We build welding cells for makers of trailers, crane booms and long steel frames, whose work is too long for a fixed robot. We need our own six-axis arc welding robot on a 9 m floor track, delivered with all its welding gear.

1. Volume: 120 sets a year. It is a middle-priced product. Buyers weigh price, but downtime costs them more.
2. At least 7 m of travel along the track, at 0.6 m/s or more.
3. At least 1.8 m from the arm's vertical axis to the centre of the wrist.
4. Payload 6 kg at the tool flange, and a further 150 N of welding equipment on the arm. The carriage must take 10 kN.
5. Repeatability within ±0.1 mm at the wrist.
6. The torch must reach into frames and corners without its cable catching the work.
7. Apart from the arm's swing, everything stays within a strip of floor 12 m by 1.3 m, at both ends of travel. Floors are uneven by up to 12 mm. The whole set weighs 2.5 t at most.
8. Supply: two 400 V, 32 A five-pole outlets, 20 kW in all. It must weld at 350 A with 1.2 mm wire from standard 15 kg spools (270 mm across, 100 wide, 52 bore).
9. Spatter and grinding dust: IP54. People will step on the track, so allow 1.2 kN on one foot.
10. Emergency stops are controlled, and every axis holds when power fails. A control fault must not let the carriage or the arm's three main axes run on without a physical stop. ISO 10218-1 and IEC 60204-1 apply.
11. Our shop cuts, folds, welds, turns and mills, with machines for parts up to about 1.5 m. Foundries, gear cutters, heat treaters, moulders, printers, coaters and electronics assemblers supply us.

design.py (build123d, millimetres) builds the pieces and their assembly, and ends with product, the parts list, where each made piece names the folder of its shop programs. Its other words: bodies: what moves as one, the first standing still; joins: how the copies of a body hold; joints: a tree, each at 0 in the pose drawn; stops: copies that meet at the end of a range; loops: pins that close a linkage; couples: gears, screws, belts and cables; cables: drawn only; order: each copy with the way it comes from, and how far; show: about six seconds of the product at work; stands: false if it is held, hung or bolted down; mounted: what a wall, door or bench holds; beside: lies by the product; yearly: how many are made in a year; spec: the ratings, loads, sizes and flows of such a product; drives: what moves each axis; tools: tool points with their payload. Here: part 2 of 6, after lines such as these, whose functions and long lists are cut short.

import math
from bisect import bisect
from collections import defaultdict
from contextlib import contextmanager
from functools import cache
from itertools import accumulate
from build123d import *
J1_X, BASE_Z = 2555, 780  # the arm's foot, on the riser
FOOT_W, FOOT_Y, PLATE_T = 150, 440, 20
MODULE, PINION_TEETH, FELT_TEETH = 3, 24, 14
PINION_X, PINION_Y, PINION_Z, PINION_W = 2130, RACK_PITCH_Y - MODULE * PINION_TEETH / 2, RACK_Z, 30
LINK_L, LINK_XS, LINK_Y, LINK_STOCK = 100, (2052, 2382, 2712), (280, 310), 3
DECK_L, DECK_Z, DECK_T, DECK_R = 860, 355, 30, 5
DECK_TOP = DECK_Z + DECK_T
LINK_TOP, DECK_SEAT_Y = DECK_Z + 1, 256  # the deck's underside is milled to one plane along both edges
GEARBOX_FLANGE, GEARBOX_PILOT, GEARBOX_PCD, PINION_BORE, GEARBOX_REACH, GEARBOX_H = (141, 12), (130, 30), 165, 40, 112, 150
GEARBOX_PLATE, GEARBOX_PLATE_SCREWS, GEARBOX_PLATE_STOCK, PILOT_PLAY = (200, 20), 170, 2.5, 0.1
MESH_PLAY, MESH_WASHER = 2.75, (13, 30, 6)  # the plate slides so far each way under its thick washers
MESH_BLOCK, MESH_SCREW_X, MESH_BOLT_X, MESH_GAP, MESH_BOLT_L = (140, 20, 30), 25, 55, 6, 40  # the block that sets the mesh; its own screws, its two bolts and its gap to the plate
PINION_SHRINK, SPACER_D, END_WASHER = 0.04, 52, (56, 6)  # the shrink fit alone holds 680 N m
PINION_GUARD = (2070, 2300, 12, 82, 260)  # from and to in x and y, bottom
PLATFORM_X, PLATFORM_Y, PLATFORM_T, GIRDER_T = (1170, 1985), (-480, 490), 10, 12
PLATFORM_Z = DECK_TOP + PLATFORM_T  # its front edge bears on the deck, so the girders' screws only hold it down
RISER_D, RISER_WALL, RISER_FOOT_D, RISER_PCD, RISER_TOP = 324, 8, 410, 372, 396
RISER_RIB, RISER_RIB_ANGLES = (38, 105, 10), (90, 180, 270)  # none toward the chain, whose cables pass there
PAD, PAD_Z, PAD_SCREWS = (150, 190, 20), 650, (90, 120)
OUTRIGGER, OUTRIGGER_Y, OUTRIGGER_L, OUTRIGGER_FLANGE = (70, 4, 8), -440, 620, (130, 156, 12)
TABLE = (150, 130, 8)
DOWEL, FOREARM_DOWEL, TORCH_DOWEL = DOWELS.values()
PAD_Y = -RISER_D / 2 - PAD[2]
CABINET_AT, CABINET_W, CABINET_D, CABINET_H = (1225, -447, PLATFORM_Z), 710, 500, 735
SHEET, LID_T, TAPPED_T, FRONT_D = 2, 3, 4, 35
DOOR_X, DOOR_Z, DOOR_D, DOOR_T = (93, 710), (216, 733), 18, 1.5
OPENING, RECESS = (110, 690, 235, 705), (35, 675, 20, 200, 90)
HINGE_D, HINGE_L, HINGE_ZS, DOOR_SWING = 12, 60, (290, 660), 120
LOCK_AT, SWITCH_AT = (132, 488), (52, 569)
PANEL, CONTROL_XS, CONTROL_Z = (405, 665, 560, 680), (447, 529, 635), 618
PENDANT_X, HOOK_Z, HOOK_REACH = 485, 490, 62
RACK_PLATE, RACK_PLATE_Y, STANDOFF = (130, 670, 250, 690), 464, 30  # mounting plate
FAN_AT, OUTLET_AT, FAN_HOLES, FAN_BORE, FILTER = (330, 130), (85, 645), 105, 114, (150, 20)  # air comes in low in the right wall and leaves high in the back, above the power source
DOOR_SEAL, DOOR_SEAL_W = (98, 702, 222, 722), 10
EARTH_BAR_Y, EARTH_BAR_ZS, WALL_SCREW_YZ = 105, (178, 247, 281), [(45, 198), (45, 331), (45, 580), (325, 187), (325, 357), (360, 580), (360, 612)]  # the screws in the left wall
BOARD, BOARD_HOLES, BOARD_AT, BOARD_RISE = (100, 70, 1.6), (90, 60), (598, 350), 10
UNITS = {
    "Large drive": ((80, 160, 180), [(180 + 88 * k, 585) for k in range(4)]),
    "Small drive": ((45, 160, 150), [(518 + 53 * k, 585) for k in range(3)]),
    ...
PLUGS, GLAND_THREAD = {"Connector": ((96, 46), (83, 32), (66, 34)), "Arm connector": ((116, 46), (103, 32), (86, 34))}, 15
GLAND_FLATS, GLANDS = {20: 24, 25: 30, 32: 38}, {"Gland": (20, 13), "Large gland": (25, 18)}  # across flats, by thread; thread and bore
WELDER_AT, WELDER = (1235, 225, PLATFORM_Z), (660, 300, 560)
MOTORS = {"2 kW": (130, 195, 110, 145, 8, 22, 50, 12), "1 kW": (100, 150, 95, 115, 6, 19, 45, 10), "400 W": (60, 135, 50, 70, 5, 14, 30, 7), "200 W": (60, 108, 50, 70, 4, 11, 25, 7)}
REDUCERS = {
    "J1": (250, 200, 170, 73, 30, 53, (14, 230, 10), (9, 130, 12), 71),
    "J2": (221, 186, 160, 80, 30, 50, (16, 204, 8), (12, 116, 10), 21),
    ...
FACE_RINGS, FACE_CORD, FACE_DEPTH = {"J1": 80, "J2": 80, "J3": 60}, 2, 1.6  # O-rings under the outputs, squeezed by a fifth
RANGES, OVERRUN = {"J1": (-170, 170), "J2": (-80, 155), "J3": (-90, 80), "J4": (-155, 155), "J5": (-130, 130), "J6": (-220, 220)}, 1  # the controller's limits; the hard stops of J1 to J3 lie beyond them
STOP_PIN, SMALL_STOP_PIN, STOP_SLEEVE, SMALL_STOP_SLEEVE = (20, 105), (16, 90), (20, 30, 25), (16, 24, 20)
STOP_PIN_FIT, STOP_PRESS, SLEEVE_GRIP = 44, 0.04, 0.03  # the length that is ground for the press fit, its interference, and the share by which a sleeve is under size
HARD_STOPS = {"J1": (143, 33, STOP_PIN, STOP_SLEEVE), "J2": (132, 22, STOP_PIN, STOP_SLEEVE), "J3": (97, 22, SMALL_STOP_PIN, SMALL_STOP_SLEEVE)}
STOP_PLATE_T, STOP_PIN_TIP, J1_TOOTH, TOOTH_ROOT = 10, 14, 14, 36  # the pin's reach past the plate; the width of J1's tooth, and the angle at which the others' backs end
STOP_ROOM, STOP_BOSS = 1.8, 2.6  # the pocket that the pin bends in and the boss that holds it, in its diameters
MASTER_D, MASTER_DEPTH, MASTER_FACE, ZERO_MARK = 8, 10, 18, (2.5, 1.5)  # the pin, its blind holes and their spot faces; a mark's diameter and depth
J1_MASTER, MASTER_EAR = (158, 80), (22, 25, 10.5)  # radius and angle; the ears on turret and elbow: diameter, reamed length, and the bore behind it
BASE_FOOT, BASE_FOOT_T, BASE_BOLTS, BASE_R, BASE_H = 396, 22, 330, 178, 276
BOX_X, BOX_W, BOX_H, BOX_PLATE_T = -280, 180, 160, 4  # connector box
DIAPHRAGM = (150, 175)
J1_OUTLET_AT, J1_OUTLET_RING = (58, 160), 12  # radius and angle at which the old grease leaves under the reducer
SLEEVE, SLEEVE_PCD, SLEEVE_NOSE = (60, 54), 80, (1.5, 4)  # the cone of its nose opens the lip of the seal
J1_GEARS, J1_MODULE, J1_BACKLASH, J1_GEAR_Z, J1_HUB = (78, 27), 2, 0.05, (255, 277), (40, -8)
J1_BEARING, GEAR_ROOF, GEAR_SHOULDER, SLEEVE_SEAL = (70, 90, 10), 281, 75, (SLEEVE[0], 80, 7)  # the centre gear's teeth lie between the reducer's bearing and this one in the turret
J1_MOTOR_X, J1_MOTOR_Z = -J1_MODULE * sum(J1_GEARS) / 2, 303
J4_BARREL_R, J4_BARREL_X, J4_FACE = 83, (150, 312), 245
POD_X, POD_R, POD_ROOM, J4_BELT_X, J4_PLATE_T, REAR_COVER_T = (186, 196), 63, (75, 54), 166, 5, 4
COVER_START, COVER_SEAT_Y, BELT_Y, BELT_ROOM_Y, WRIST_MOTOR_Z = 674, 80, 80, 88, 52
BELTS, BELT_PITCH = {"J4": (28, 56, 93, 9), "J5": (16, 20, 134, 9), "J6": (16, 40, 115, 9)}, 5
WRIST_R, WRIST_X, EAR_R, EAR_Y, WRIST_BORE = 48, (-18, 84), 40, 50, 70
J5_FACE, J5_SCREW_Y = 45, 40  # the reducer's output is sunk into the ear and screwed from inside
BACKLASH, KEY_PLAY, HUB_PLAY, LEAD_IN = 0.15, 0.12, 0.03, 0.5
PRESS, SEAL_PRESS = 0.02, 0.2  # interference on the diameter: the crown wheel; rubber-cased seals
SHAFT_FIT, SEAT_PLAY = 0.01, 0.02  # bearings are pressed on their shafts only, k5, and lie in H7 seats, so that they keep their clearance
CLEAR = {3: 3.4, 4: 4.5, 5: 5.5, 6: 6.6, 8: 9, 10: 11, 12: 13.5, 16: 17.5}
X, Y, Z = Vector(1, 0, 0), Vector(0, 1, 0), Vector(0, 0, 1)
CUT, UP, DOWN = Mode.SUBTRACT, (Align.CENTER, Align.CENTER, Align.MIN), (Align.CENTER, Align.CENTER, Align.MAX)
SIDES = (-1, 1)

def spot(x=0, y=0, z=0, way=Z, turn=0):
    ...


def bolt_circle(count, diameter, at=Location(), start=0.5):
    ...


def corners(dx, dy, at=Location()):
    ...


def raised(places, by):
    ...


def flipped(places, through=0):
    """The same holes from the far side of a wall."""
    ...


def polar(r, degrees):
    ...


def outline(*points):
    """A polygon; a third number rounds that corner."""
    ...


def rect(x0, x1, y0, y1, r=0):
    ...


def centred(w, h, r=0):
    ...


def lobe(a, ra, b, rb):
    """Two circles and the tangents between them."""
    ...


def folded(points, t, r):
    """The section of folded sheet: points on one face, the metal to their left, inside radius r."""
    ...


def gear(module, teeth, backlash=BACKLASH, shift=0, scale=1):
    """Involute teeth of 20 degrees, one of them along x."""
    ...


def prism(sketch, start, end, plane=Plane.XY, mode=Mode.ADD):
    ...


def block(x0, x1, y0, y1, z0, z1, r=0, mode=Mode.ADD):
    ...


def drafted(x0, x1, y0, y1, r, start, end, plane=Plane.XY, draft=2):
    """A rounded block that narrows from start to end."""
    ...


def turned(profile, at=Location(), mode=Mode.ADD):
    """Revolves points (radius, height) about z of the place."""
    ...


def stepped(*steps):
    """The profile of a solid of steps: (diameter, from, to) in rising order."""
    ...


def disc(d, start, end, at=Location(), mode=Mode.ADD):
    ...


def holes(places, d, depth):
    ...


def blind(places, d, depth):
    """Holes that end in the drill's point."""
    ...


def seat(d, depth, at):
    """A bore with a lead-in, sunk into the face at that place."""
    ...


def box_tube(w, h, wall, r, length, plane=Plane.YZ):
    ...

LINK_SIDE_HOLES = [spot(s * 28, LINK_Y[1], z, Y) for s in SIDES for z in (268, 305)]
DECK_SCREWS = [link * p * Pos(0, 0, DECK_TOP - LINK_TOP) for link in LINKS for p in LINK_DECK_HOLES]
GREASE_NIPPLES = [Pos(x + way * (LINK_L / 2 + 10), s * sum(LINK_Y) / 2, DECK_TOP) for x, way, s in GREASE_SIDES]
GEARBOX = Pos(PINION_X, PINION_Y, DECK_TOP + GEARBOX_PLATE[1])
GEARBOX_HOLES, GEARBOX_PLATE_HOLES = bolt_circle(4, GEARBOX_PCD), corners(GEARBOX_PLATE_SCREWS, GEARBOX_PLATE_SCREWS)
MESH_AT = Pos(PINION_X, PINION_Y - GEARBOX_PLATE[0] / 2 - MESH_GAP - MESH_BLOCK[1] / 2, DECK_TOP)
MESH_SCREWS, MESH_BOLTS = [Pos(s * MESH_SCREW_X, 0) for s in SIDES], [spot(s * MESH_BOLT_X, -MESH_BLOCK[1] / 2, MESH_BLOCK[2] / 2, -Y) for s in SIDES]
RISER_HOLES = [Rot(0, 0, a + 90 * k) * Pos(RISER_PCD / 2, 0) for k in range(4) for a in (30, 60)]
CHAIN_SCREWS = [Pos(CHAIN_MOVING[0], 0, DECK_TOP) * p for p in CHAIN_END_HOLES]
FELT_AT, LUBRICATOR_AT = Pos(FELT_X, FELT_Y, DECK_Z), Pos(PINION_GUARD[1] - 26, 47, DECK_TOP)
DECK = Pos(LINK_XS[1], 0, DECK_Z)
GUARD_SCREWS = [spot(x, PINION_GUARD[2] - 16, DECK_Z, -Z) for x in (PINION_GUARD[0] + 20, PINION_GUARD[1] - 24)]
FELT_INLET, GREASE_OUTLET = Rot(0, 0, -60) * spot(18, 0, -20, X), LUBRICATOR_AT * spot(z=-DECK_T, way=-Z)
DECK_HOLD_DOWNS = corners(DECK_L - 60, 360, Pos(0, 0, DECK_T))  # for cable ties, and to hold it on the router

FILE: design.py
DECK_SEATS = [(Pos(0, 0, LINK_TOP - DECK_Z) * turn * spot(way=-Z), rect(-DECK_L / 2 - 20, DECK_L / 2 + 20, DECK_SEAT_Y, LINK_Y[1] + 20, 11), 2) for turn in (Location(), Rot(0, 0, 180))]


def deck_blank():
    with BuildPart() as blank:
        prism(centred(DECK_L, 2 * LINK_Y[1], DECK_R), 0, DECK_T)
        holes([Pos(PINION_X - LINK_XS[1], PINION_Y, DECK_T)], GEARBOX_PILOT[0] + 6, DECK_T)
    return blank.part


def make_deck():
    own, plate = lambda places: [DECK.inverse() * p for p in places], GEARBOX * Pos(0, 0, -GEARBOX_PLATE[1])
    with BuildPart() as deck:
        machined(deck_blank(), None, DECK_SEATS, [])
        holes(own(DECK_SCREWS), CLEAR[12], DECK_T)
        holes(DECK_HOLD_DOWNS, CLEAR[6], DECK_T)
        holes(own([plate * p for p in GEARBOX_PLATE_HOLES]), 12, DECK_T)  # M12
        holes(own([MESH_AT * p for p in MESH_SCREWS]), 10, DECK_T)  # M10
        holes(own([Pos(J1_X, 0, DECK_TOP) * p for p in RISER_HOLES]), 16, DECK_T)  # M16
        holes(own(CHAIN_SCREWS + GUARD_SCREWS), 6, 16)  # M6
        holes(own([*raised([FELT_AT], DECK_T), LUBRICATOR_AT, *GREASE_NIPPLES]), 10, DECK_T)  # M10
    return deck.part


def gearbox_plate_blank(stock=GEARBOX_PLATE_STOCK):
    side, t = GEARBOX_PLATE
    with BuildPart() as blank:
        prism(centred(side, side, 8), -t - stock, stock)
        disc(GEARBOX_PILOT[0] - 2 * GEARBOX_PLATE_STOCK, -t - stock, stock, mode=CUT)
    return blank.part


GEARBOX_SEAT = (Location(), GEARBOX_PILOT[0] + PILOT_PLAY, GEARBOX_PLATE[1])


def make_gearbox_plate():
    """It centres the gearbox. The setting block's bolts push it toward the rack until the backlash is right; they are then locked, and the plate is screwed down."""
    t = GEARBOX_PLATE[1]
    with BuildPart() as plate:
        machined(gearbox_plate_blank(0), None, [], [GEARBOX_SEAT])
        holes(GEARBOX_HOLES, 10, t)  # M10
        holes(GEARBOX_PLATE_HOLES, 12 + 2 * MESH_PLAY, t)
    return plate.part


def make_setting_block():
    with BuildPart() as bar:
        Box(*MESH_BLOCK, align=UP)
        holes(raised(MESH_SCREWS, MESH_BLOCK[2]), CLEAR[10], MESH_BLOCK[2])
        holes(MESH_BOLTS, 10, MESH_BLOCK[1])  # M10
    return bar.part


def key_size(shaft, play=0):
    """DIN 6885, for shafts of 18 to 22 and of 40: width, and reach from the axis."""
    w, proud = (6, 2.4) if shaft <= 22 else (12, 3.2)
    return w, shaft / 2 + proud + play


def key(shaft, start, end, play=0, mode=Mode.ADD):
    """A key on a shaft along z, or with play its keyway."""
    w, reach = key_size(shaft, play)
    half = (w if play else w - HUB_PLAY) / 2  # h9
    block(0, reach, -half, half, start, end, mode=mode)


def keyed_bore(shaft, start, end, play=HUB_PLAY):
    disc(shaft + play, start, end, mode=CUT)  # the fit lies in the bore, as the shafts are bought
    key(shaft, start, end, KEY_PLAY, CUT)


GEARBOX_NOSE, GEARBOX_TIP = -GEARBOX_PILOT[1], -GEARBOX_REACH
SPACER_L = GEARBOX.position.Z + GEARBOX_NOSE - 1 - PINION_Z - PINION_W


def motor_holes(size, at=Location()):
    return bolt_circle(4, MOTORS[size][3], at)


GEARBOX_MOTOR = Pos(0, 0, GEARBOX_H) * Rot(0, 0, 45)


def make_gearbox():
    side, flange = GEARBOX_FLANGE
    with BuildPart() as case:
        prism(centred(side, side, 6), 0, flange)
        turned(stepped((GEARBOX_PILOT[0], GEARBOX_NOSE, 0), (130, 0, GEARBOX_H - 25)))
        prism(Rot(0, 0, 45) * centred(130, 130, 12), GEARBOX_H - 25, GEARBOX_H)
        turned(stepped((55.1, GEARBOX_NOSE, 20), (100.1, 20, 80), (50.1, 80, 92), (44.1, 92, GEARBOX_H - 6), (110, GEARBOX_H - 6, GEARBOX_H)), mode=CUT)
        holes(raised(GEARBOX_HOLES, flange), CLEAR[10], flange)
        holes(motor_holes("2 kW", GEARBOX_MOTOR), 8, 18)
    return case.part


def make_gearbox_output():
    shoulder = GEARBOX_NOSE - 1
    with BuildPart() as shaft:
        turned(stepped((PINION_BORE, GEARBOX_TIP, shoulder), (55, shoulder, 20.05), (100, 20.05, 79.95)))
        key(PINION_BORE, GEARBOX_TIP + 2, GEARBOX_TIP + 72)
        holes([spot(z=GEARBOX_TIP, way=-Z)], 16, 36)
    return shaft.part


def make_gearbox_input():
    with BuildPart() as coupling:
        turned(stepped((50, 80.05, 91.95), (44, 91.95, GEARBOX_H - 12)))
        keyed_bore(22, GEARBOX_H - 52, GEARBOX_H)
    return coupling.part


def make_pinion():
    with BuildPart() as pinion:
        prism(gear(MODULE, PINION_TEETH), 0, PINION_W)
        keyed_bore(PINION_BORE, 0, PINION_W, -PINION_SHRINK)
    return pinion.part


def make_pinion_spacer():
    with BuildPart() as spacer:
        disc(SPACER_D, 0, SPACER_L)
        keyed_bore(PINION_BORE, 0, SPACER_L, 0.1)
    return spacer.part


def make_end_washer():
    with BuildPart() as washer:
        disc(END_WASHER[0], 0, END_WASHER[1])
        disc(CLEAR[16], 0, END_WASHER[1], mode=CUT)
    return washer.part


def make_pinion_guard():
    """Open toward the rack."""
    (x0, x1, y0, y1, z0), corner = PINION_GUARD, 2 * LID_T + 0.5
    with BuildPart() as guard:
        prism(folded([(x0, y1), (x0, y0), (x1, y0), (x1, y1)], LID_T, LID_T), z0 + corner, DECK_Z - corner)
        prism(folded([(y0 - 26, DECK_Z - LID_T), (y0, DECK_Z - LID_T), (y0, z0), (y1, z0)], LID_T, LID_T), x0 + corner, x1 - corner, Plane.YZ)
        holes(raised(GUARD_SCREWS, LID_T), CLEAR[6], LID_T)
    return guard.part


FELT_Z = PINION_Z - DECK_Z + 2


def make_felt_axle():
    with BuildPart() as axle:
        turned(stepped((20, FELT_Z - 3, FELT_Z), (12, FELT_Z, FELT_Z + 26), (20, FELT_Z + 26, 0), (10, 0, 15)))
        disc(10, -18, 0, FELT_INLET)  # grease inlet
    return axle.part


def make_push_in_fitting():
    with BuildPart() as fitting:
        turned(stepped((10, -10, 0), (12, 0, 16)))
        prism(hexagon(14), 0, 6)
        turned(stepped((4, -10, 4), (6, 4, 16)), mode=CUT)
    return fitting.part


def make_felt_wheel():
    with BuildPart() as wheel:
        prism(gear(MODULE, FELT_TEETH, 0.5), FELT_Z + 0.1, FELT_Z + 25.9)
        disc(12.1, FELT_Z, 0, mode=CUT)
    return wheel.part


def make_lubricator():
    with BuildPart() as cartridge:
        turned([(0, -12), (5, -12), (5, 0), (9, 0), (9, 12), (32, 30), (32, 110, 8), (0, 110)])
    return cartridge.part


CABINET = Pos(CABINET_AT)
CABINET_FEET = [Pos(x, y) for x in (150, CABINET_W - 60) for y in (150, 330)]
WELDER_FEET = corners(WELDER[0] - 160, 0, Pos(WELDER[0] / 2, WELDER[1] / 2 + 16))[::2] + corners(0, 200, Pos(WELDER[0] + 16, 0))[:2]
PLATFORM = Pos(PLATFORM_X[0], 0, PLATFORM_Z - PLATFORM_T)
PLATFORM_HOLES = [PLATFORM.inverse() * at * p for at, feet in ((CABINET, CABINET_FEET), (Pos(WELDER_AT), WELDER_FEET)) for p in feet]


def make_platform():
    with BuildPart() as platform:
        block(0, PLATFORM_X[1] - PLATFORM_X[0], *PLATFORM_Y, 0, PLATFORM_T, 30)
        holes(PLATFORM_HOLES, 8, PLATFORM_T)  # M8
    return platform.part


GIRDER_HOLES = [Pos(p.position.X, p.position.Z, GIRDER_T) for p in LINK_SIDE_HOLES]


def make_girder():
    """Its origin lies under the first link's middle."""
    start, end, top = PLATFORM_X[0] + 12 - LINK_XS[0], PLATFORM_X[1] - LINK_XS[0], DECK_TOP
    with BuildPart() as girder:
        prism(outline((start, top), (start, 318, 10), (start + 190, 268, 200), (-LINK_L / 2, 246, 6), (LINK_L / 2, 246, 6), (LINK_L / 2, DECK_Z, 6), (end - 10, DECK_Z, 8), (end - 10, top)), 0, GIRDER_T)
        holes(GIRDER_HOLES, CLEAR[10], GIRDER_T)
    return girder.part


RISER_HOLD_DOWNS = bolt_circle(4, RISER_D - 38)  # inside the tube: they hold foot and top on the router


def make_riser_foot():
    with BuildPart() as foot:
        disc(RISER_FOOT_D, 0, PLATE_T)
        disc(RISER_D - 60, 0, PLATE_T, mode=CUT)
        holes(raised(RISER_HOLES, PLATE_T), CLEAR[16], PLATE_T)
        holes(raised(RISER_HOLD_DOWNS, PLATE_T), CLEAR[6], PLATE_T)
    return foot.part


RISER_L = BASE_Z - DECK_TOP - 2 * PLATE_T


def make_riser_tube():
    with BuildPart() as tube:
        disc(RISER_D, 0, RISER_L)
        disc(RISER_D - 2 * RISER_WALL, 0, RISER_L, mode=CUT)
    return tube.part


def make_riser_rib():
    reach, height, t = RISER_RIB
    with BuildPart() as rib:
        prism(outline((0, 8), (8, 0), (reach, 0), (reach, 35, 20), (12, height, 5), (0, height)), 0, t)  # its heel clears the tube's weld
    return rib.part


BASE_HOLES, BASE_PINS = corners(BASE_BOLTS, BASE_BOLTS), [Pos(s * 120, s * 180) for s in SIDES]


def make_riser_top():
    """The arm's foot is shimmed flat on it: the welded riser is too tall for the mill"""
    with BuildPart() as top:
        prism(centred(RISER_TOP, RISER_TOP, 32), -PLATE_T, 0)
        holes([Location()], 200, PLATE_T)
        holes(BASE_HOLES, 16, PLATE_T)  # M16
        holes(RISER_HOLES, 20, PLATE_T)  # a driver reaches the foot's screws through these
        holes(BASE_PINS, DOWEL[0], PLATE_T)  # dowels
        holes(RISER_HOLD_DOWNS, CLEAR[6], PLATE_T)
    return top.part


def make_riser_pad():
    with BuildPart() as pad:
        prism(centred(*PAD[:2], 5), -PAD[2], 0)
        holes(corners(*PAD_SCREWS), 10, PAD[2])  # M10
    return pad.part


def make_outrigger_flange():
    with BuildPart() as flange:
        prism(centred(*OUTRIGGER_FLANGE[:2], 6), 0, OUTRIGGER_FLANGE[2])
        holes(corners(*PAD_SCREWS, Pos(0, 0, OUTRIGGER_FLANGE[2])), CLEAR[10], OUTRIGGER_FLANGE[2])
        holes([Pos(0, 0, OUTRIGGER_FLANGE[2])], 20, OUTRIGGER_FLANGE[2])  # vent
    return flange.part


STUB_L = PAD_Y - OUTRIGGER_FLANGE[2] - OUTRIGGER_Y


def mitred_tube(length):
    """Square at x = 0; the mitre crosses the axis at length."""
    side, wall, r = OUTRIGGER
    with BuildPart() as tube:
        box_tube(side, side, wall, r, length + side)
        prism(outline((length - side, -side), (length + 2 * side, -side), (length + 2 * side, side), (length + side, side)), -side, side, mode=CUT)
    return tube.part


def make_outrigger_stub():
    return mitred_tube(STUB_L)


def make_outrigger_arm():
    return mitred_tube(OUTRIGGER_L)


def make_tube_plug():
    """Its ribs, 1 mm over the tube's bore, are drawn as they sit."""
    side, wall, r = OUTRIGGER
    with BuildPart() as plug:
        prism(centred(side, side, r), 0, 4)
        prism(centred(side - 3 * wall, side - 3 * wall, 3), -16, 0)
        for z in (-5, -10, -15):
            prism(centred(side - 2 * wall + 0.1, side - 2 * wall + 0.1, r - wall), z, z + 1.5)
        prism(centred(side - 4 * wall, side - 4 * wall, 2), -16, 0, mode=CUT)
    return plug.part


def make_outrigger_table():
    with BuildPart() as table:
        prism(centred(*TABLE[:2], 6), 0, TABLE[2])
        holes(corners(110, 104, Pos(0, 0, TABLE[2])), CLEAR[8], TABLE[2])  # for a torch cleaner
    return table.part


# ======== Control cabinet: the origin is its front left bottom corner
WALL_Z = (LID_T, CABINET_H - LID_T)
EYE_HOLES = corners(CABINET_W - 100, CABINET_D - 110, Pos(CABINET_W / 2, CABINET_D / 2))
STANDOFF_XZ = [(x, z) for x in (RACK_PLATE[0] + 14, RACK_PLATE[1] - 14) for z in (RACK_PLATE[2] + 14, 470)]
VENTS = [spot(CABINET_W, *FAN_AT, X), spot(OUTLET_AT[0], CABINET_D, OUTLET_AT[1], Y)]
FAN_SCREWS, OUTLET_SCREWS = (corners(FAN_HOLES, FAN_HOLES, vent) for vent in VENTS)
EARTH_BAR_SCREWS, WALL_SCREWS = [spot(0, EARTH_BAR_Y, z, -X) for z in EARTH_BAR_ZS], [spot(0, y, z, -X) for y, z in WALL_SCREW_YZ]
BATTERY_HOLES, TRACK_BATTERY = [Pos(s * 40, 0) for s in SIDES], spot(620, RECESS[4] + TAPPED_T, 110, -Y)  # behind the tray, for the track's encoder
EARTH_BAR = EARTH_BAR_SCREWS[0] * Pos(0, 0, -SHEET) * Rot(0, 0, 180)
MAINS_GLAND = spot(0, 62, 690, -X)
CABINET_PLUGS = [spot(x, RECESS[4], 110, -Y, 90) for x in (220, 300, 380, 460, 540)]  # network and fence, power source, track, arm, wrist
CABINET_PLUG_SIZES = {"Connector": CABINET_PLUGS[:3], "Arm connector": CABINET_PLUGS[3:]}
DOOR_FRONT = -DOOR_D
HINGE_AT = (CABINET_W + HINGE_D / 2 + 2, -0.5)


def make_cabinet_floor():
    with BuildPart() as floor:
        block(0, CABINET_W, 0, CABINET_D, 0, LID_T, 2 * SHEET)
        holes(raised(CABINET_FEET, LID_T), CLEAR[8], LID_T)
    return floor.part


def make_cabinet_roof():
    with BuildPart() as roof:
        block(0, CABINET_W, 0, CABINET_D, -LID_T, 0, 2 * SHEET)
        holes(EYE_HOLES, CLEAR[8], LID_T)
    return roof.part


def make_cabinet_shell():
    with BuildPart() as shell:
        prism(folded([(CABINET_W, FRONT_D), (CABINET_W, CABINET_D), (0, CABINET_D), (0, FRONT_D)], SHEET, SHEET), *WALL_Z)
        holes([spot(x, CABINET_D, z, Y) for x, z in STANDOFF_XZ], CLEAR[6], SHEET)
        holes(VENTS, FAN_BORE, SHEET)
        holes(FAN_SCREWS + OUTLET_SCREWS, CLEAR[4], SHEET)
        holes(EARTH_BAR_SCREWS + WALL_SCREWS, CLEAR[5], SHEET)
        holes([MAINS_GLAND], GLANDS["Large gland"][0] + 0.5, SHEET)
    return shell.part


def make_air_filter():
    """A mat behind a louvre, which unclips from outside."""
    side, depth = FILTER
    with BuildPart() as grille:
        prism(centred(side, side, 8), 0, depth)
        disc(FAN_BORE, 0, 6, mode=CUT)
        with Locations((0, 0, depth)):
            with GridLocations(1, 12, 1, 10):
                Box(90, 8, 8, align=DOWN, mode=CUT)
        holes(corners(FAN_HOLES, FAN_HOLES, Pos(0, 0, depth)), 9, depth - 4)
        holes(corners(FAN_HOLES, FAN_HOLES, Pos(0, 0, 4)), CLEAR[4], 4)
    return grille.part


EARTH_BAR_TAPS = [Pos(0, z - EARTH_BAR_ZS[0]) for z in EARTH_BAR_ZS]


def make_earth_bar():
    """The earth cores and screens of the motors' cables end on it; it lies behind z = 0."""
    with BuildPart() as bar:
        block(-6, 6, -10, EARTH_BAR_ZS[-1] - EARTH_BAR_ZS[0] + 10, -10, 0)
        holes(EARTH_BAR_TAPS, 5, 10)
    return bar.part


def make_cabinet_front():
    with BuildPart() as front:
        prism(folded([(0, FRONT_D), (0, 0), (CABINET_W, 0), (CABINET_W, FRONT_D)], SHEET, SHEET), *WALL_Z)
        prism(rect(*OPENING, 6), -SHEET, 0, Plane.XZ, CUT)
        prism(rect(*RECESS[:4], 6), -SHEET, 0, Plane.XZ, CUT)
        holes([spot(SWITCH_AT[0], 0, SWITCH_AT[1], -Y)], 22.5, SHEET)
    return front.part


def make_connector_tray():
    """Its ends are welded to the walls all along."""
    with BuildPart() as tray:
        prism(folded([(SHEET, RECESS[3] + 8), (RECESS[4], RECESS[3] + 8), (RECESS[4], LID_T)], TAPPED_T, TAPPED_T), SHEET + 0.2, CABINET_W - SHEET - 0.2, Plane.YZ)
        with Locations(*[(x, SHEET, RECESS[3]) for x in (SHEET, CABINET_W - SHEET)]):
            Box(2 * SHEET, 2 * SHEET, 20, rotation=(0, 0, 45), align=UP, mode=CUT)  # clears the front's bends
        for name, plugs in CABINET_PLUG_SIZES.items():
            plug_cutouts(name, plugs, TAPPED_T)
        holes([TRACK_BATTERY * p for p in raised(BATTERY_HOLES, TAPPED_T)], CLEAR[4], TAPPED_T)
    return tray.part


def plug_cutouts(name, places, depth):
    _, pitches, opening = PLUGS[name]
    for at in places:
        prism(centred(*opening, 3), -depth, 0, Plane(at), CUT)
        holes(corners(*pitches, at), 4, depth)  # M4


def make_connector(name):
    """Bulkhead housing, latched hood and gland."""
    flange, pitches, (length, width) = PLUGS[name]
    with BuildPart() as plug:
        prism(centred(*flange, 4), 0, 4)
        prism(centred(length - 4, width - 3, 2), -16, 0)
        prism(centred(length + 6, width + 8, 5), 4, 50)
        prism(centred(length - 16, 50, 3), 18, 28)  # levers
        disc(28, 50, 62)
        holes(corners(*pitches, Pos(0, 0, 4)), CLEAR[4], 4)
    return plug.part


def door_spot(x, z, out=0):
    return spot(x, DOOR_FRONT - out, z, -Y)


PANEL_SCREWS = [door_spot(x, z) for x in (PANEL[0] + 10, PANEL[1] - 10) for z in (PANEL[2] + 10, PANEL[3] - 10)]
HOOK_SCREWS = [door_spot(PENDANT_X + s * 18, HOOK_Z - 28) for s in SIDES]


def make_door():
    (x0, x1), (z0, z1), corner = DOOR_X, DOOR_Z, 2 * DOOR_T + 0.5
    with BuildPart() as door:
        prism(folded([(x0, -1), (x0, DOOR_FRONT), (x1, DOOR_FRONT), (x1, -1)], DOOR_T, DOOR_T), z0 + corner, z1 - corner)
        prism(folded([(-1, z1), (DOOR_FRONT, z1), (DOOR_FRONT, z0), (-1, z0)], DOOR_T, DOOR_T), x0 + corner, x1 - corner, Plane.YZ)
        holes([door_spot(x, CONTROL_Z) for x in CONTROL_XS], 22.5, DOOR_T)
        holes([door_spot(*LOCK_AT)], 20.5, DOOR_T)
        holes(PANEL_SCREWS + HOOK_SCREWS, CLEAR[4], DOOR_T)
    return door.part


def make_door_seal():
    """A hollow profile, 19 high when free, which the locked door squeezes by 13%. It is drawn solid, and no further into the frame than its sheet"""
    (x0, x1, z0, z1), w, span = DOOR_SEAL, DOOR_SEAL_W, (SEAL_PRESS - SHEET, DOOR_D - DOOR_T)
    with BuildPart() as seal:
        prism(rect(x0, x1, z0, z1, w + 6), *span, Plane.XZ)
        prism(rect(x0 + w, x1 - w, z0 + w, z1 - w, 6), *span, Plane.XZ, CUT)
    return seal.part


def make_control_panel():
    with BuildPart() as panel:
        prism(rect(*PANEL, 6), DOOR_D, DOOR_D + SHEET, Plane.XZ)
        holes([door_spot(x, CONTROL_Z, SHEET) for x in CONTROL_XS], 22.5, SHEET)
        holes(raised(PANEL_SCREWS, SHEET), CLEAR[4], SHEET)
    return panel.part


def make_pendant_hook():
    with BuildPart() as hook:
        line = [(DOOR_FRONT, HOOK_Z - 40), (DOOR_FRONT, HOOK_Z), (DOOR_FRONT - HOOK_REACH, HOOK_Z), (DOOR_FRONT - HOOK_REACH, HOOK_Z + 16)]
        prism(folded(line, LID_T, LID_T), PENDANT_X - 33, PENDANT_X + 33, Plane.YZ)
        holes(raised(HOOK_SCREWS, LID_T), CLEAR[4], LID_T)
    return hook.part


def make_pendant():
    """Seen from its face; it hangs by the bar above the origin."""
    with BuildPart() as pendant:
        prism(outline((-95, -220, 25), (95, -220, 25), (125, -130, 90), (100, -22, 40), (-100, -22, 40), (-125, -130, 90)), 36, 76)
        fillet(pendant.edges().group_by(Axis.Z)[-1], 10)
        block(-70, 70, -195, -75, 4, 36, 20)  # grip with the enabling switch
        block(-48, 48, -30, 10, 40, 58, 8)
        block(-34, 34, -22, 0, 40, 58, mode=CUT)
        block(-72, 62, -200, -72, 74, 76, 3, CUT)  # screen
        with Locations((0, -28, 76)):
            with Locations((-38, -20)):
                Cylinder(14, 16, align=UP)  # stop button
            with Locations((18, -20), (52, -24)):
                Cylinder(9, 8, align=UP)  # key for teach or automatic, and the button that overrides the shock switch
            with Locations((82, -108)):
                with GridLocations(1, 18, 1, 6):
                    Box(18, 12, 2, align=UP)  # jog keys
    return pendant.part


def hexagon(flats):
    with BuildSketch() as sketch:
        RegularPolygon(flats / 2, 6, major_radius=False)
    return sketch.sketch


def make_stop_button():
    with BuildPart() as button:
        turned([(0, -18), (11, -18), (11, 0), (30, 0), (30, 2), (14, 2), (14, 18), (20, 18), (20, 32, 6), (0, 32)])
    return button.part


def make_lamp():
    with BuildPart() as lamp:
        turned([(0, -18), (11, -18), (11, 0), (15, 0), (15, 14, 6), (0, 14)])
    return lamp.part


def make_pendant_socket():
    with BuildPart() as socket:
        turned(stepped((22, -18, 0), (30, 0, 14), (26, 14, 42)))
        disc(18, 8, 60, spot(z=30, way=-Y))  # angled plug
    return socket.part


def make_main_switch():
    with BuildPart() as switch:
        prism(centred(64, 64, 6), 0, 8)
        turned(stepped((22, -18, 0), (52, 0, 18)))
        block(-7, 7, -30, 30, 18, 38, 4)
    return switch.part


def make_contact_block():
    """Ring nut and terminals behind a 22 mm control."""
    with BuildPart() as contacts:
        disc(30, -20, 0)
        block(-15, 15, -20, 20, -52, -20, 2)
        holes([Location()], 22, 19)
    return contacts.part


MAINS_PLUG = (31.7, 45, 30.3, 6)  # IEC 60309, 32 A, five poles: radius and length of the sleeve, circle and size of the pins


def make_mains_plug():
    """The cable comes in at the origin."""
    r, sleeve, circle, pin = MAINS_PLUG
    with BuildPart() as plug:
        turned([(0, 0), (13, 0), (19, 28), (r, 50, 10), (r + 1, 112), (r + 6, 112), (r + 6, 124), (r, 124), (r, 125 + sleeve), (r - 2.7, 125 + sleeve), (r - 2.7, 126), (0, 126)])
        for p in bolt_circle(5, circle):
            disc(pin, 126, 121 + sleeve, p)
    return plug.part


def make_gland(m, bore):
    cap = GLAND_FLATS[m] / 2 - 0.5
    with BuildPart() as gland:
        turned([(0, -GLAND_THREAD), (m / 2, -GLAND_THREAD), (m / 2, 0), (cap, 0), (cap, 26, 4), (0, 26)])
        prism(hexagon(GLAND_FLATS[m]), 0, 6)
        disc(bore, -GLAND_THREAD, 26, mode=CUT)
    return gland.part


EARTH_STUDS = [spot(SHEET, 140, 670, X), spot(600, DOOR_FRONT + DOOR_T, 300, Y), spot(CABINET_W - 25, CABINET_D, 70, Y)]  # beside the gland, on the door, and outside for the bed


def make_earth_lug():
    """Ring lug on a toothed washer."""
    with BuildPart() as lug:
        prism(lobe((0, 0), 4.5, (12, 0), 2.5), 0, 2)
        disc(5, 8, 18, spot(z=2.5, way=X))
        holes([Pos(0, 0, 2)], CLEAR[4], 2)
    return lug.part


def make_earth_stud():
    """Weld stud M6 with lock washer, ring lug and nut."""
    with BuildPart() as stud:
        turned(stepped((16, 0, 4), (6, 4, 14)))
        prism(hexagon(10), 4, 9)
    return stud.part


def hinge_lug(start, end, z0, z1):
    prism(outline((0, 0), *[polar(HINGE_D / 2, start + (end - start) * k / 6) for k in range(7)]), z0, z1)


def make_hinge_pin():
    """The half on the cabinet; the lugs of both halves meet when the door is open."""
    with BuildPart() as half:
        turned(stepped((HINGE_D, -HINGE_L / 2, -3), (7, -3, 20)))
        block(-HINGE_D / 2 - 2, 0, 5, 11, -HINGE_L / 2, -4)
        block(-4, 0, 0, 6, -HINGE_L / 2, -4)
        hinge_lug(0, 120, -3, 0)
    return half.part


def make_hinge_socket():
    with BuildPart() as half:
        disc(HINGE_D, 0, HINGE_L / 2)
        block(-HINGE_D / 2 - 2, 0, -10, -4, 1, HINGE_L / 2)
        hinge_lug(120, 360 - DOOR_SWING, -2.8, 0)
        disc(7.1, -3, 21, mode=CUT)
    return half.part


LOCK_L = DOOR_D + SHEET + 0.5  # the tongue passes behind the frame


def make_lock_body():
    with BuildPart() as lock:
        turned([(0, 1 - LOCK_L), (10, 1 - LOCK_L), (10, 0), (14, 0), (12, 5), (0, 5)])
        disc(12.1, -LOCK_L, 5, mode=CUT)
        prism(outline((0, 0), (12, 0), (12, 12), (-12, 12), (-12, 0.01)), 2, 5, mode=CUT)  # a quarter turn between stops
    return lock.part


def make_lock_tongue():
    """Its ramps draw the door in against the seal."""
    with BuildPart() as tongue:
        block(-38, 9, -9, 9, -LOCK_L - 3, -LOCK_L, 4)
        block(-4, 4, -4, 4, -LOCK_L - 3, -LOCK_L, mode=CUT)
        for s in SIDES:
            prism(outline((s * 2, -LOCK_L), (s * 9, -LOCK_L), (s * 9, -LOCK_L - 2.5)), -38, -12, Plane.YZ, CUT)
    return tongue.part

def make_lock_wing():
    with BuildPart() as cam:
        disc(12, -LOCK_L, 6)
        block(-4, 4, -4, 4, -LOCK_L - 3, -LOCK_L)
        block(-13, 13, -3, 3, 5.1, 20, 2)  # wing
        disc(11, 5.1, 20)
        block(-3, 3, -0.75, 0.75, 12, 20, mode=CUT)  # keyhole
        prism(outline((0, 0), (9, 0.01), (6.4, 6.4), (0, 9)), 2.1, 5.1)
    return cam.part


def make_eye_bolt():
    with BuildPart() as bolt:
        turned([(0, -13), (4, -13), (4, 0), (10, 0), (10, 3), (3, 7), (0, 7)])
        with Locations(spot(z=19, way=Y)):
            Torus(14, 4)
    return bolt.part


def plate_spot(x, z):
    return spot(x, RACK_PLATE_Y, z, -Y)


def unit_holes(name):
    return [Pos(0, s * (UNITS[name][0][1] / 2 + 7)) for s in SIDES]


UNIT_SCREWS = [plate_spot(*at) * p for name in UNITS for at in UNITS[name][1] for p in unit_holes(name)]
BOARD_POSTS, PLATE_EARTH = corners(*BOARD_HOLES, plate_spot(*BOARD_AT)), plate_spot(175, 470)


def make_mounting_plate():
    with BuildPart() as plate:
        prism(rect(*RACK_PLATE, 5), -RACK_PLATE_Y - TAPPED_T, -RACK_PLATE_Y, Plane.XZ)
        holes([plate_spot(*p) for p in STANDOFF_XZ], CLEAR[6], TAPPED_T)
        holes([*UNIT_SCREWS, PLATE_EARTH], 4, TAPPED_T)  # M4
        holes(BOARD_POSTS, 3, TAPPED_T)  # M3
    return plate.part


def make_unit(name):
    """A drive or switch unit with two ears and two rows of terminals."""
    w, h, d = UNITS[name][0]
    with BuildPart() as unit:
        prism(centred(w, h, 2), 0, d - 10)
        prism(centred(min(w, 30), h + 26, 3), 0, 3)
        with Locations((0, 0, d - 10)):
            with GridLocations(1, h * 0.6, 1, 2):
                Box(w * 0.6, h * 0.25, 10, align=UP)
        holes(raised(unit_holes(name), 3), CLEAR[4], 3)
    return unit.part


def make_standoff():
    with BuildPart() as standoff:
        prism(hexagon(10), 0, STANDOFF)
        disc(6, 0, STANDOFF, mode=CUT)
    return standoff.part


def make_board_post():
    with BuildPart() as post:
        prism(hexagon(5.5), 0, BOARD_RISE)
        disc(3, -5, 0)
        holes([Pos(0, 0, BOARD_RISE)], 3, 7)
    return post.part


def make_brake_board():
    with BuildPart() as board:
        prism(centred(*BOARD[:2]), 0, BOARD[2])
        holes(corners(*BOARD_HOLES, Pos(0, 0, BOARD[2])), 3.2, BOARD[2])
    return board.part


def make_fan():
    with BuildPart() as fan:
        prism(centred(120, 120, 7), -38, 0)
        holes([Location()], FAN_BORE, 38)
        disc(46, -34, 0)
        with PolarLocations(40, 4):
            Box(40, 5, 3, align=DOWN)  # struts
        with Locations((0, 0, -20)):
            with PolarLocations(37, 7):
                Box(34, 26, 1.5, rotation=(40, 0, 0))  # blades
        holes(corners(FAN_HOLES, FAN_HOLES), 4, 12)
    return fan.part


WELDER_GLAND, WELDER_CONTROL = spot(WELDER[0] + 30, 40, 120, X), spot(WELDER[0] + 20, 100, 260, X)


def make_welder():
    """The power source faces -x."""
    length, w, h = WELDER
    with BuildPart() as welder:
        prism(outline((22, 25), (length, 25), (length, h, 25), (70, h, 50), (0, 370, 30), (22, 320, 20)), -w / 2, w / 2, Plane.XZ)
        fillet(welder.edges().filter_by(lambda e: abs(abs(e.center().Y) - w / 2) < 0.1 and e.center().Z > 26), 14)
        face = Plane((31, 0, 454), x_dir=Y, z_dir=(-190, 0, 70))
        prism(centred(220, 120, 8), -5, 10, face, CUT)  # control panel
        for y in (-60, 60):
            disc(30, -6, 12, face.location * Pos(y, -20))
        with Locations((22, 0, 180)):
            with Locations(*[(0, 0, 16 * k) for k in range(-4, 5)]):
                Box(16, 200, 8, mode=CUT)  # louvres
        for y, z in ((-70, 70), (70, 70), (0, 285)):
            disc(40, -2, 26, spot(22, y, z, -X))  # welding and control sockets
        disc(36, -30, 0, WELDER_GLAND)  # mains, M32
        disc(24, -20, 0, WELDER_CONTROL)  # to the feeder
        block(110, length - 80, -16, 16, h - 2, h + 45, 10)  # handle
        block(150, length - 120, -16, 16, h, h + 25, mode=CUT)
        block(50, length - 10, 20 - w / 2, w / 2 - 20, 0, 25, 10)
        for p in WELDER_FEET:
            x, y, _ = p.position
            block(x - (40 if x > length else 16), x + 16, y - (45 if x < length else 16), y + 16, 0, 4, 4)
        holes(raised(WELDER_FEET, 4), CLEAR[8], 4)
    return welder.part


# ======== Motors: the flange lies on z = 0 and the shaft points down
def make_motor(size):
    """Stator, brake and encoder in one case."""
    side, length, pilot, _, m, shaft, _, flange = MOTORS[size]
    a, b, cap = side / 2, side * 0.29, length - side * 0.3
    with BuildPart() as motor:
        prism(centred(side, side, side * 0.1), 0, flange)
        prism(outline(*[(u * math.cos(t) - v * math.sin(t), u * math.sin(t) + v * math.cos(t)) for t in (0, math.pi / 2, math.pi, -math.pi / 2) for u, v in ((a, -b), (a, b), (b + 2, b + 2))]), flange, cap)
        turned([(0, -min(5, side / 20)), (pilot / 2, -min(5, side / 20)), (pilot / 2, 0), (side * 0.33, 0), (side * 0.33, length, 4), (0, length)])
        disc(side * 0.22, -a, 0, motor_socket(size))  # socket for power, brake and encoder
        turned(stepped((shaft + 0.1, -5, flange), (side * 0.45 + 0.1, flange, length * 0.6)), mode=CUT)
        holes(motor_holes(size, Pos(0, 0, flange)), CLEAR[m], flange)
    return motor.part


def make_rotor(size):
    side, length, _, _, _, shaft, out, flange = MOTORS[size]
    with BuildPart() as rotor:
        turned(stepped((shaft, -out, flange + 0.05), (side * 0.45, flange + 0.05, length * 0.6 - 0.05)))
        if shaft > 14:
            key(shaft, 4 - out, -12)
            holes([spot(z=-out, way=-Z)], 6, 16)
        else:
            shaft_flat(shaft, -out, -6)
    return rotor.part


def shaft_flat(shaft, start, end):
    block(-shaft, 0.5 - shaft / 2, -shaft, shaft, start, end, mode=CUT)


def motor_socket(size):
    side, length = MOTORS[size][:2]
    return spot(side / 2, 0, length - side * 0.17, X)


def motor_screws(size, at):
    return motor_holes(size, at * Pos(0, 0, MOTORS[size][7]))


# ======== Reducers: the output face lies on z = 0, the input side looks up
def case_holes(joint, at=Location()):
    return bolt_circle(*REDUCERS[joint][6][:2], at)


def output_holes(joint, at=Location()):
    return bolt_circle(*REDUCERS[joint][7][:2], at)


def make_reducer_case(joint):
    flange, pilot, output, length, f0, f1, (_, _, m), _, _ = REDUCERS[joint]
    with BuildPart() as case:
        disc(pilot, EAR_Y - J5_FACE + 1.5 if joint == "J5" else 5, length)
        disc(flange, f0, f1)
        turned(stepped((output + 0.1, 0, 0.3 * length), (output + 4.1, 0.3 * length, 0.6 * length), (output + 0.1, 0.6 * length, length)), mode=CUT)  # main bearing
        if f1 < length:  # O-ring groove
            turned([(pilot / 2 - 2.4, f1 + 5), (pilot, f1 + 5), (pilot, f1 + 9), (pilot / 2 - 2.4, f1 + 9)], mode=CUT)
        holes(case_holes(joint, Pos(0, 0, f1)), CLEAR[m], f1 - f0)
    return case.part


def make_reducer_output(joint):
    _, _, output, length, _, _, _, (_, _, m), bore = REDUCERS[joint]
    a, b = 0.3 * length + 0.05, 0.6 * length - 0.05
    with BuildPart() as carrier:
        turned(stepped((output, 0, a), (output + 4, a, b), (output, b, length)))
        holes(flipped(output_holes(joint)), m, 2 * m + 2)
        start = {"J4": 16, "J5": J5_FLOOR}.get(joint, 0)
        disc(bore, start, length, mode=CUT)
        if joint == "J1":
            disc(6, 0, length, Pos(polar(*J1_OUTLET_AT)), CUT)  # the grease's way through the carrier
        if joint == "J3":
            disc(40, length - 28, length, mode=CUT)
        if joint == "J4":
            turned(stepped((60, 0, 2.2), (J4_BORE, 2.2, start)), mode=CUT)
        if joint in INPUT_COLLAR:
            disc(bore + 5, *INPUT_COLLAR[joint], mode=CUT)
    return carrier.part


INPUT_COLLAR = {"J1": (52, 64), "J4": (30, 42), "J5": (16, 23)}  # the input's own bearing
J4_BORE, J5_FLOOR = 56, 12


def input_collar(joint):
    a, b = INPUT_COLLAR[joint]
    disc(REDUCERS[joint][8] + 4.9, a + 0.05, b - 0.05)


def make_centre_gear():
    low, high, shoulder = (z - DIAPHRAGM[1] for z in (*J1_GEAR_Z, GEAR_ROOF))
    with BuildPart() as wheel:
        prism(gear(J1_MODULE, J1_GEARS[0], J1_BACKLASH), low, high)
        disc(REDUCERS["J1"][8] - 0.1, 40, low)
        input_collar("J1")
        turned(stepped((GEAR_SHOULDER, high, shoulder), (J1_BEARING[0] + SHAFT_FIT, shoulder, shoulder + J1_BEARING[2])))
        disc(SLEEVE[0] + 3, 40, shoulder + J1_BEARING[2], mode=CUT)
    return wheel.part


J1_SET_SCREW = spot(-11 - 8, 0, -17, -X)


def make_j1_pinion():
    low, high = (z - J1_MOTOR_Z for z in J1_GEAR_Z)
    with BuildPart() as pinion:
        prism(gear(J1_MODULE, J1_GEARS[1], J1_BACKLASH), low, high)
        disc(J1_HUB[0], high, J1_HUB[1])
        keyed_bore(22, low, 0)
        holes(raised([J1_SET_SCREW], 2), 6, 12)
    return pinion.part


INPUT_GEARS = {"J2": ("2 kW", 90), "J3": ("1 kW", 40)}  # motor, draw bolt


def input_tip(joint):
    size, bolt = INPUT_GEARS[joint]
    return spot(z=10 - MOTORS[size][6] - bolt, way=-Z)


def make_input_gear(joint):
    shaft, out = MOTORS[INPUT_GEARS[joint][0]][5:7]
    tip = input_tip(joint).position.Z
    with BuildPart() as sun:
        turned(stepped((16, tip + 14, -out - 8), (35, -out - 8, -8)))
        prism(gear(1.25, 14), tip, tip + 14)
        keyed_bore(shaft, -out, 0)
        disc(CLEAR[6], tip, 0, mode=CUT)
    return sun.part


J4_INPUT_END = REDUCERS["J4"][3] + 8
J4_PULLEY_HOLES = bolt_circle(6, 64)


def make_j4_wave_generator():
    with BuildPart() as shaft:
        disc(72, 16.1, J4_INPUT_END)
        input_collar("J4")
        disc(J4_BORE, 0, J4_INPUT_END, mode=CUT)
        holes(raised(J4_PULLEY_HOLES, J4_INPUT_END), 3, 8)
    return shaft.part


def make_j5_wave_generator():
    end, length = BELT_Y + 6 - J5_FACE, REDUCERS["J5"][3]
    with BuildPart() as shaft:
        turned(stepped((REDUCERS["J5"][8] - 0.1, J5_FLOOR + 0.1, length), (20, length, end - 12), (11, end - 12, end)))
        input_collar("J5")
        shaft_flat(11, end - 12, end)
    return shaft.part


def make_ring(bore, outside, width):
    with BuildPart() as ring:
        disc(outside, 0, width)
        disc(bore, 0, width, mode=CUT)
    return ring.part


def make_seal(bore, outside, width):
    """Its open side looks along z, and is fitted toward the grease, whose pressure then closes the lip."""
    r, big = bore / 2, (outside + SEAL_PRESS) / 2
    with BuildPart() as seal:
        turned([(r, 0), (big, 0), (big, width), (big - 1.2, width), (big - 1.2, 1.5), (r + 1.2, 1.5), (r + 1.2, width - 1), (r, width - 1)])
    return seal.part


def stop_angles(joint):
    """Where the pin stands at the two hard stops, about the reducer's axis; the teeth lie between."""
    low, high = sorted((angle - 90) * (1 if joint == "J2" else -1) for angle in RANGES[joint])
    return high + OVERRUN, low - OVERRUN + 360


def make_stop_plate(joint):
    (radius, _, (d, _), (_, sleeve, _)), (flange, pilot, *_, (_, _, m), _, _) = HARD_STOPS[joint], REDUCERS[joint]
    rim, tip, half = flange / 2 + 1, radius + 0.6 * d, sleeve / 2
    with BuildSketch() as ring:
        Circle(rim)
        if joint == "J1":
            add(rect(-tip, 0, -J1_TOOTH / 2, J1_TOOTH / 2, 3))
        else:
            for angle, s in zip(stop_angles(joint), (1, -1)):
                add(Rot(0, 0, angle) * outline(*[(rim / 2, s * half), (tip, s * half, 3), (tip - 4, s * (half + d), 8), polar(rim - 8, s * TOOTH_ROOT)][::s]))
        fillet(ring.vertices().filter_by(lambda v: abs(math.hypot(v.X, v.Y) - rim) < 0.01), half - 1)
    with BuildPart() as plate:
        prism(ring.sketch, 0, STOP_PLATE_T)
        disc(pilot + 0.4, 0, STOP_PLATE_T, mode=CUT)
        holes(case_holes(joint, Pos(0, 0, STOP_PLATE_T)), CLEAR[m], STOP_PLATE_T)
    return plate.part


def stop_mouth(joint, at):
    """Where the stop pin leaves its hole. at: the reducer's output face, with x toward the pin."""
    radius, free, _, _ = HARD_STOPS[joint]
    return at * Pos(radius, 0, REDUCERS[joint][4] - STOP_PLATE_T - free)


def stop_depth(joint):
    _, free, (_, length), _ = HARD_STOPS[joint]
    return length - free - STOP_PLATE_T - STOP_PIN_TIP


def stop_pin_profile(d, length, stock=0):
    r, fit = d / 2, (d + STOP_PRESS) / 2 + stock
    return [(0, 0), (r - 1, 0), (fit, 1 + stock), (fit, STOP_PIN_FIT - 2), (r, STOP_PIN_FIT), (r, length - 1), (r - 1, length), (0, length)]


def make_stop_pin(size=STOP_PIN):
    with BuildPart() as pin:
        turned(stop_pin_profile(*size))
    return pin.part


def make_small_stop_pin():
    return make_stop_pin(SMALL_STOP_PIN)


def make_stop_sleeve(bore, outside, length):
    return make_ring(bore * (1 - SLEEVE_GRIP), outside, length)


def make_j1_stop_plate():
    return make_stop_plate("J1")


def make_j2_stop_plate():
    return make_stop_plate("J2")


def make_j3_stop_plate():
    return make_stop_plate("J3")


def o_ring_bore(joint):
    return REDUCERS[joint][1] - 5


def make_o_ring(bore, cord):
    with BuildPart() as ring:
        Torus((bore + cord) / 2, cord / 2)
    return ring.part


def face_ring_seat(joint, at):
    """The grease presses the ring against the recess's wall."""
    return at, FACE_RINGS[joint] + 2 * FACE_CORD, FACE_DEPTH


def make_bearing_ring(bore, outside, width, outer):
    """One ring, with half of the row of balls or rollers between the two."""
    mid, land = (bore + outside) / 4, (outside - bore) / 8
    race = [(mid - land, 0), (mid - land, width * 0.3), (mid + land * 0.6, width * 0.3), (mid + land * 0.6, width * 0.7), (mid - land, width * 0.7), (mid - land, width)]
    with BuildPart() as ring:
        if outer:
            turned([(outside / 2, 0), (outside / 2, width), (mid + land, width), (mid + land, width * 0.9), *[(r + 0.04, h + 0.04 * (1 if h > width / 2 else -1)) for r, h in [(mid - land, width * 0.9 - 0.04), *race[4:0:-1], (mid - land, width * 0.1 + 0.04)]], (mid + land, width * 0.1), (mid + land, 0)])
        else:
            turned([(bore / 2, width), (bore / 2, 0), *race])
    return ring.part


def make_grease_plug():
    with BuildPart() as plug:
        turned(stepped((8, -8, 0), (12, 0, 3)))
        prism(hexagon(4), -2, 3, mode=CUT)
    return plug.part


# ======== Toothed belts: the motor's pulley turns about z at the origin, the driven one lies along x
def pitch_radius(teeth):
    return teeth * BELT_PITCH / (2 * math.pi)


@cache
def belt_span(joint):
    (r1, r2), length = map(pitch_radius, BELTS[joint][:2]), BELTS[joint][2] * BELT_PITCH
    span = length / 2
    for _ in range(20):
        a = math.asin((r1 - r2) / span)
        span = (length - r1 * (math.pi + 2 * a) - r2 * (math.pi - 2 * a)) / (2 * math.cos(a))
    return span


def belt_point(joint, s, h=0):
    """s along the loop from the far side of the driven pulley, h outside the pitch line."""
    (r1, r2), span = map(pitch_radius, BELTS[joint][:2]), belt_span(joint)
    a = math.asin((r1 - r2) / span)
    wrap, run, length = r2 * (math.pi / 2 - a), span * math.cos(a), BELTS[joint][2] * BELT_PITCH
    s %= length
    side, s = (1, s) if s < length / 2 else (-1, length - s)
    if s < wrap:
        return span + (r2 + h) * math.cos(s / r2), side * (r2 + h) * math.sin(s / r2)
    if s < wrap + run:
        return span + (r2 + h) * math.sin(a) - (s - wrap) * math.cos(a), side * ((r2 + h) * math.cos(a) + (s - wrap) * math.sin(a))
    t = math.pi / 2 - a + (s - wrap - run) / r1
    return (r1 + h) * math.cos(t), side * (r1 + h) * math.sin(t)


def motor_phase(joint):
    """The turn of the motor's pulley at which its grooves take the belt's teeth."""
    return 180 / BELTS[joint][0] * (BELTS[joint][2] % 2)


BELT_LAND, BELT_BACK, GROOVE = 0.57, 1.2, (3, 2.2)


def make_belt(joint):
    n1, n2, teeth, width = BELTS[joint]
    half = [(0.6, 1.9), (1.25, 1.1), (1.38, 0)]
    tooth = [(-u, d) for u, d in half[::-1]] + half
    with BuildPart() as belt:
        prism(lobe((0, 0), pitch_radius(n1) + BELT_BACK, (belt_span(joint), 0), pitch_radius(n2) + BELT_BACK), -width / 2, width / 2)
        prism(outline(*[belt_point(joint, k * BELT_PITCH + u, 0.04 - BELT_LAND - d) for k in range(teeth) for u, d in tooth]), -width, width, mode=CUT)
    return belt.part


def pulley_grooves(teeth, half):
    with BuildSketch() as grooves:
        with PolarLocations(pitch_radius(teeth) - BELT_LAND - GROOVE[1] + 4, teeth):
            SlotOverall(8, GROOVE[0])
    prism(grooves.sketch, -half, half, mode=CUT)


PULLEY_SCREW = {16: 5, 20: 6, 28: 8, 40: 10}  # by teeth: it bears on the shaft's flat and ends under the belt


def pulley_screw(teeth, bore):
    return spot(0.5 - bore / 2 - PULLEY_SCREW[teeth], 0, 0, -X)


def make_pulley(teeth, bore, width, flanges):
    r, half = pitch_radius(teeth), (width + 1) / 2
    with BuildPart() as pulley:
        disc(2 * (r - BELT_LAND), -half, half)
        pulley_grooves(teeth, half)
        for s in flanges:
            disc(2 * r + 4, s * half, s * (half + 1))
        disc(bore, -width, width, mode=CUT)
        holes([spot(-r, 0, 0, -X)], 4, r)
    return pulley.part


J4_PULLEY_FACE, J4_PULLEY_HALF = J4_BELT_X - (J4_FACE - J4_INPUT_END), (BELTS["J4"][3] + 1) / 2


def j4_pulley_profile():
    tip, half, face = pitch_radius(BELTS["J4"][1]) - BELT_LAND, J4_PULLEY_HALF, J4_PULLEY_FACE
    return [(J4_BORE / 2, half), (J4_BORE / 2, face), (36.02, face), (36.02, face - 2), (40, face - 2), (40, -half), (tip, -half), (tip, half)]


def make_j4_pulley():
    with BuildPart() as pulley:
        turned(j4_pulley_profile())
        pulley_grooves(BELTS["J4"][1], J4_PULLEY_HALF)
        holes(raised(J4_PULLEY_HOLES, J4_PULLEY_HALF), CLEAR[3], J4_PULLEY_HALF - J4_PULLEY_FACE)
    return pulley.part


# ======== Castings. Each has its raw body with stock, its core with prints, and what is machined:
# faces (place, diameter or outline, height cleared above it) and seats (place of the mouth, diameter, depth).
# The iron ones are stress-relieved and the aluminium ones aged to T6 before they are machined; the cut edges are deburred by hand before painting.
STOCK = 2.5


def machined(raw, core, faces, seats):
    add(raw)
    if core:
        add(core, mode=CUT)
    for at, shape, height in faces:
        if isinstance(shape, (int, float)):
            disc(shape, 0, height, at, CUT)
        else:
            prism(shape, 0, height, Plane(at), CUT)
    for at, d, depth in seats:
        seat(d, depth, at)


def cone(d, start, end, at=Location(), draft=2):
    """A drafted boss or core print, d across at its start."""
    r = d / 2 - abs(end - start) * math.tan(math.radians(draft))
    turned([(0, start), (d / 2, start), (r, end), (0, end)], at)


def roller(d, start, end, at=Location()):
    """A round print that lies in the parting: its far end is a flat cone."""
    turned([(0, start), (d / 2, start), (d / 2, end), (0, end + math.copysign(d / 30, end - start))], at)


# ---- Base
J1_AT = Pos(0, 0, DIAPHRAGM[1])
BOX_DRAFT = 1.5
BOX_FACE = Pos(BOX_X, 0, -STOCK) * Rot(0, BOX_DRAFT, 0) * spot(0, 0, BOX_H / 2, -X, 180)  # x across, y up
BOX_SCREWS = [BOX_FACE * Pos(s * (BOX_W / 2 - 12), y) for s in SIDES for y in (-62, 0, 62)]
DRAINS = bolt_circle(4, 260, Pos(0, 0, DIAPHRAGM[1]))  # they also hold the casting on the mill
SLEEVE_HOLES = bolt_circle(4, SLEEVE_PCD, spot(z=DIAPHRAGM[0], way=-Z))
J1_OUTLET, BASE_MASTER = J1_AT * Pos(polar(*J1_OUTLET_AT)), Pos(*polar(*J1_MASTER), BASE_H - 2)
J1_STOP, J1_STOP_BOSS = stop_mouth("J1", J1_AT), stop_depth("J1") + 4


@cache
def base_raw():
    with BuildPart() as base:
        drafted(-BASE_FOOT / 2, BASE_FOOT / 2, -BASE_FOOT / 2, BASE_FOOT / 2, 32, -STOCK, BASE_FOOT_T)
        turned([(0, 0), (BASE_R + 9, 0), (BASE_R + 8, BASE_FOOT_T + 1), (BASE_R + 3, BASE_FOOT_T + 6, 5), (BASE_R - 3, BASE_H, 22), (0, BASE_H)])
        drafted(BOX_X, -140, -BOX_W / 2, BOX_W / 2, 6, -STOCK, BOX_H, draft=BOX_DRAFT)
    return base.part


@cache
def base_core():
    (low, high), r, boss = DIAPHRAGM, BASE_R - 13, STOP_BOSS * STOP_PIN[0] / 2
    with BuildPart() as core:
        turned([(0, -45), (r, -45), (r + 2, -STOCK), (r, low + 3, 14), (92, low + 3), (86, low - STOCK), (27, low - STOCK), (27, high + 4 + STOCK), (96, high + 4 + STOCK), (104, high - 3), (r - 1, high - 3, 12),
                (r - 2, BASE_H - 26, 8), (150, BASE_H - 12), (150, BASE_H), (148.5, BASE_H + 35), (0, BASE_H + 35)])
        disc(STOP_ROOM * STOP_PIN[0], 0, 25, J1_STOP)
        prism(rect(-boss, 2 * boss, -boss, boss, boss - 6), -J1_STOP_BOSS, -1, Plane(J1_STOP), CUT)  # the stop pin's boss joins floor and wall
        block(BOX_X - 6, -150, 22 - BOX_W / 2, BOX_W / 2 - 22, 12, BOX_H - 16)
        drafted(BOX_X - 40, BOX_X - 0.1, 18 - BOX_W / 2, BOX_W / 2 - 18, 3, -STOCK, BOX_H - 16, draft=1)
    return core.part


def base_cuts():
    low, high = DIAPHRAGM
    faces = [(spot(way=-Z), rect(BOX_X - 10, 208, -208, 208), 6), (spot(z=low, way=-Z), 176, 5), (Pos(0, 0, high + 4), 200, 5), (BASE_MASTER, MASTER_FACE, 4), *[(p, 34, 6) for p in raised(BASE_HOLES, BASE_FOOT_T - 2)]]
    return faces, [(Pos(0, 0, high + 4), REDUCERS["J1"][2], 4), face_ring_seat("J1", J1_AT), (J1_OUTLET, J1_OUTLET_RING + 2 * FACE_CORD, FACE_DEPTH),
                   (spot(z=low, way=-Z), SLEEVE[0] + 2.6 * FACE_CORD, FACE_DEPTH), (spot(z=low + FACE_DEPTH, way=-Z), SLEEVE[0], high - low)]


def make_base():
    with BuildPart() as base:
        machined(base_raw(), base_core(), *base_cuts())
        holes(raised(BASE_HOLES, BASE_FOOT_T), CLEAR[16], BASE_FOOT_T)
        holes(flipped(BASE_PINS), DOWEL[0] + 0.1, 15)  # dowels
        holes(output_holes("J1", J1_AT), CLEAR[12], DIAPHRAGM[1] - DIAPHRAGM[0])
        holes(DRAINS, CLEAR[6], 30)
        holes([J1_OUTLET], 10, DIAPHRAGM[1] - DIAPHRAGM[0])  # M10
        blind([BASE_MASTER], MASTER_D, MASTER_DEPTH)  # reamed in one set-up with the reducer's seat
        holes([J1_STOP], STOP_PIN[0], J1_STOP_BOSS)  # reamed
        holes(SLEEVE_HOLES, 5, 12)  # M5
        holes(BOX_SCREWS, 5, 12)  # M5
    return base.part
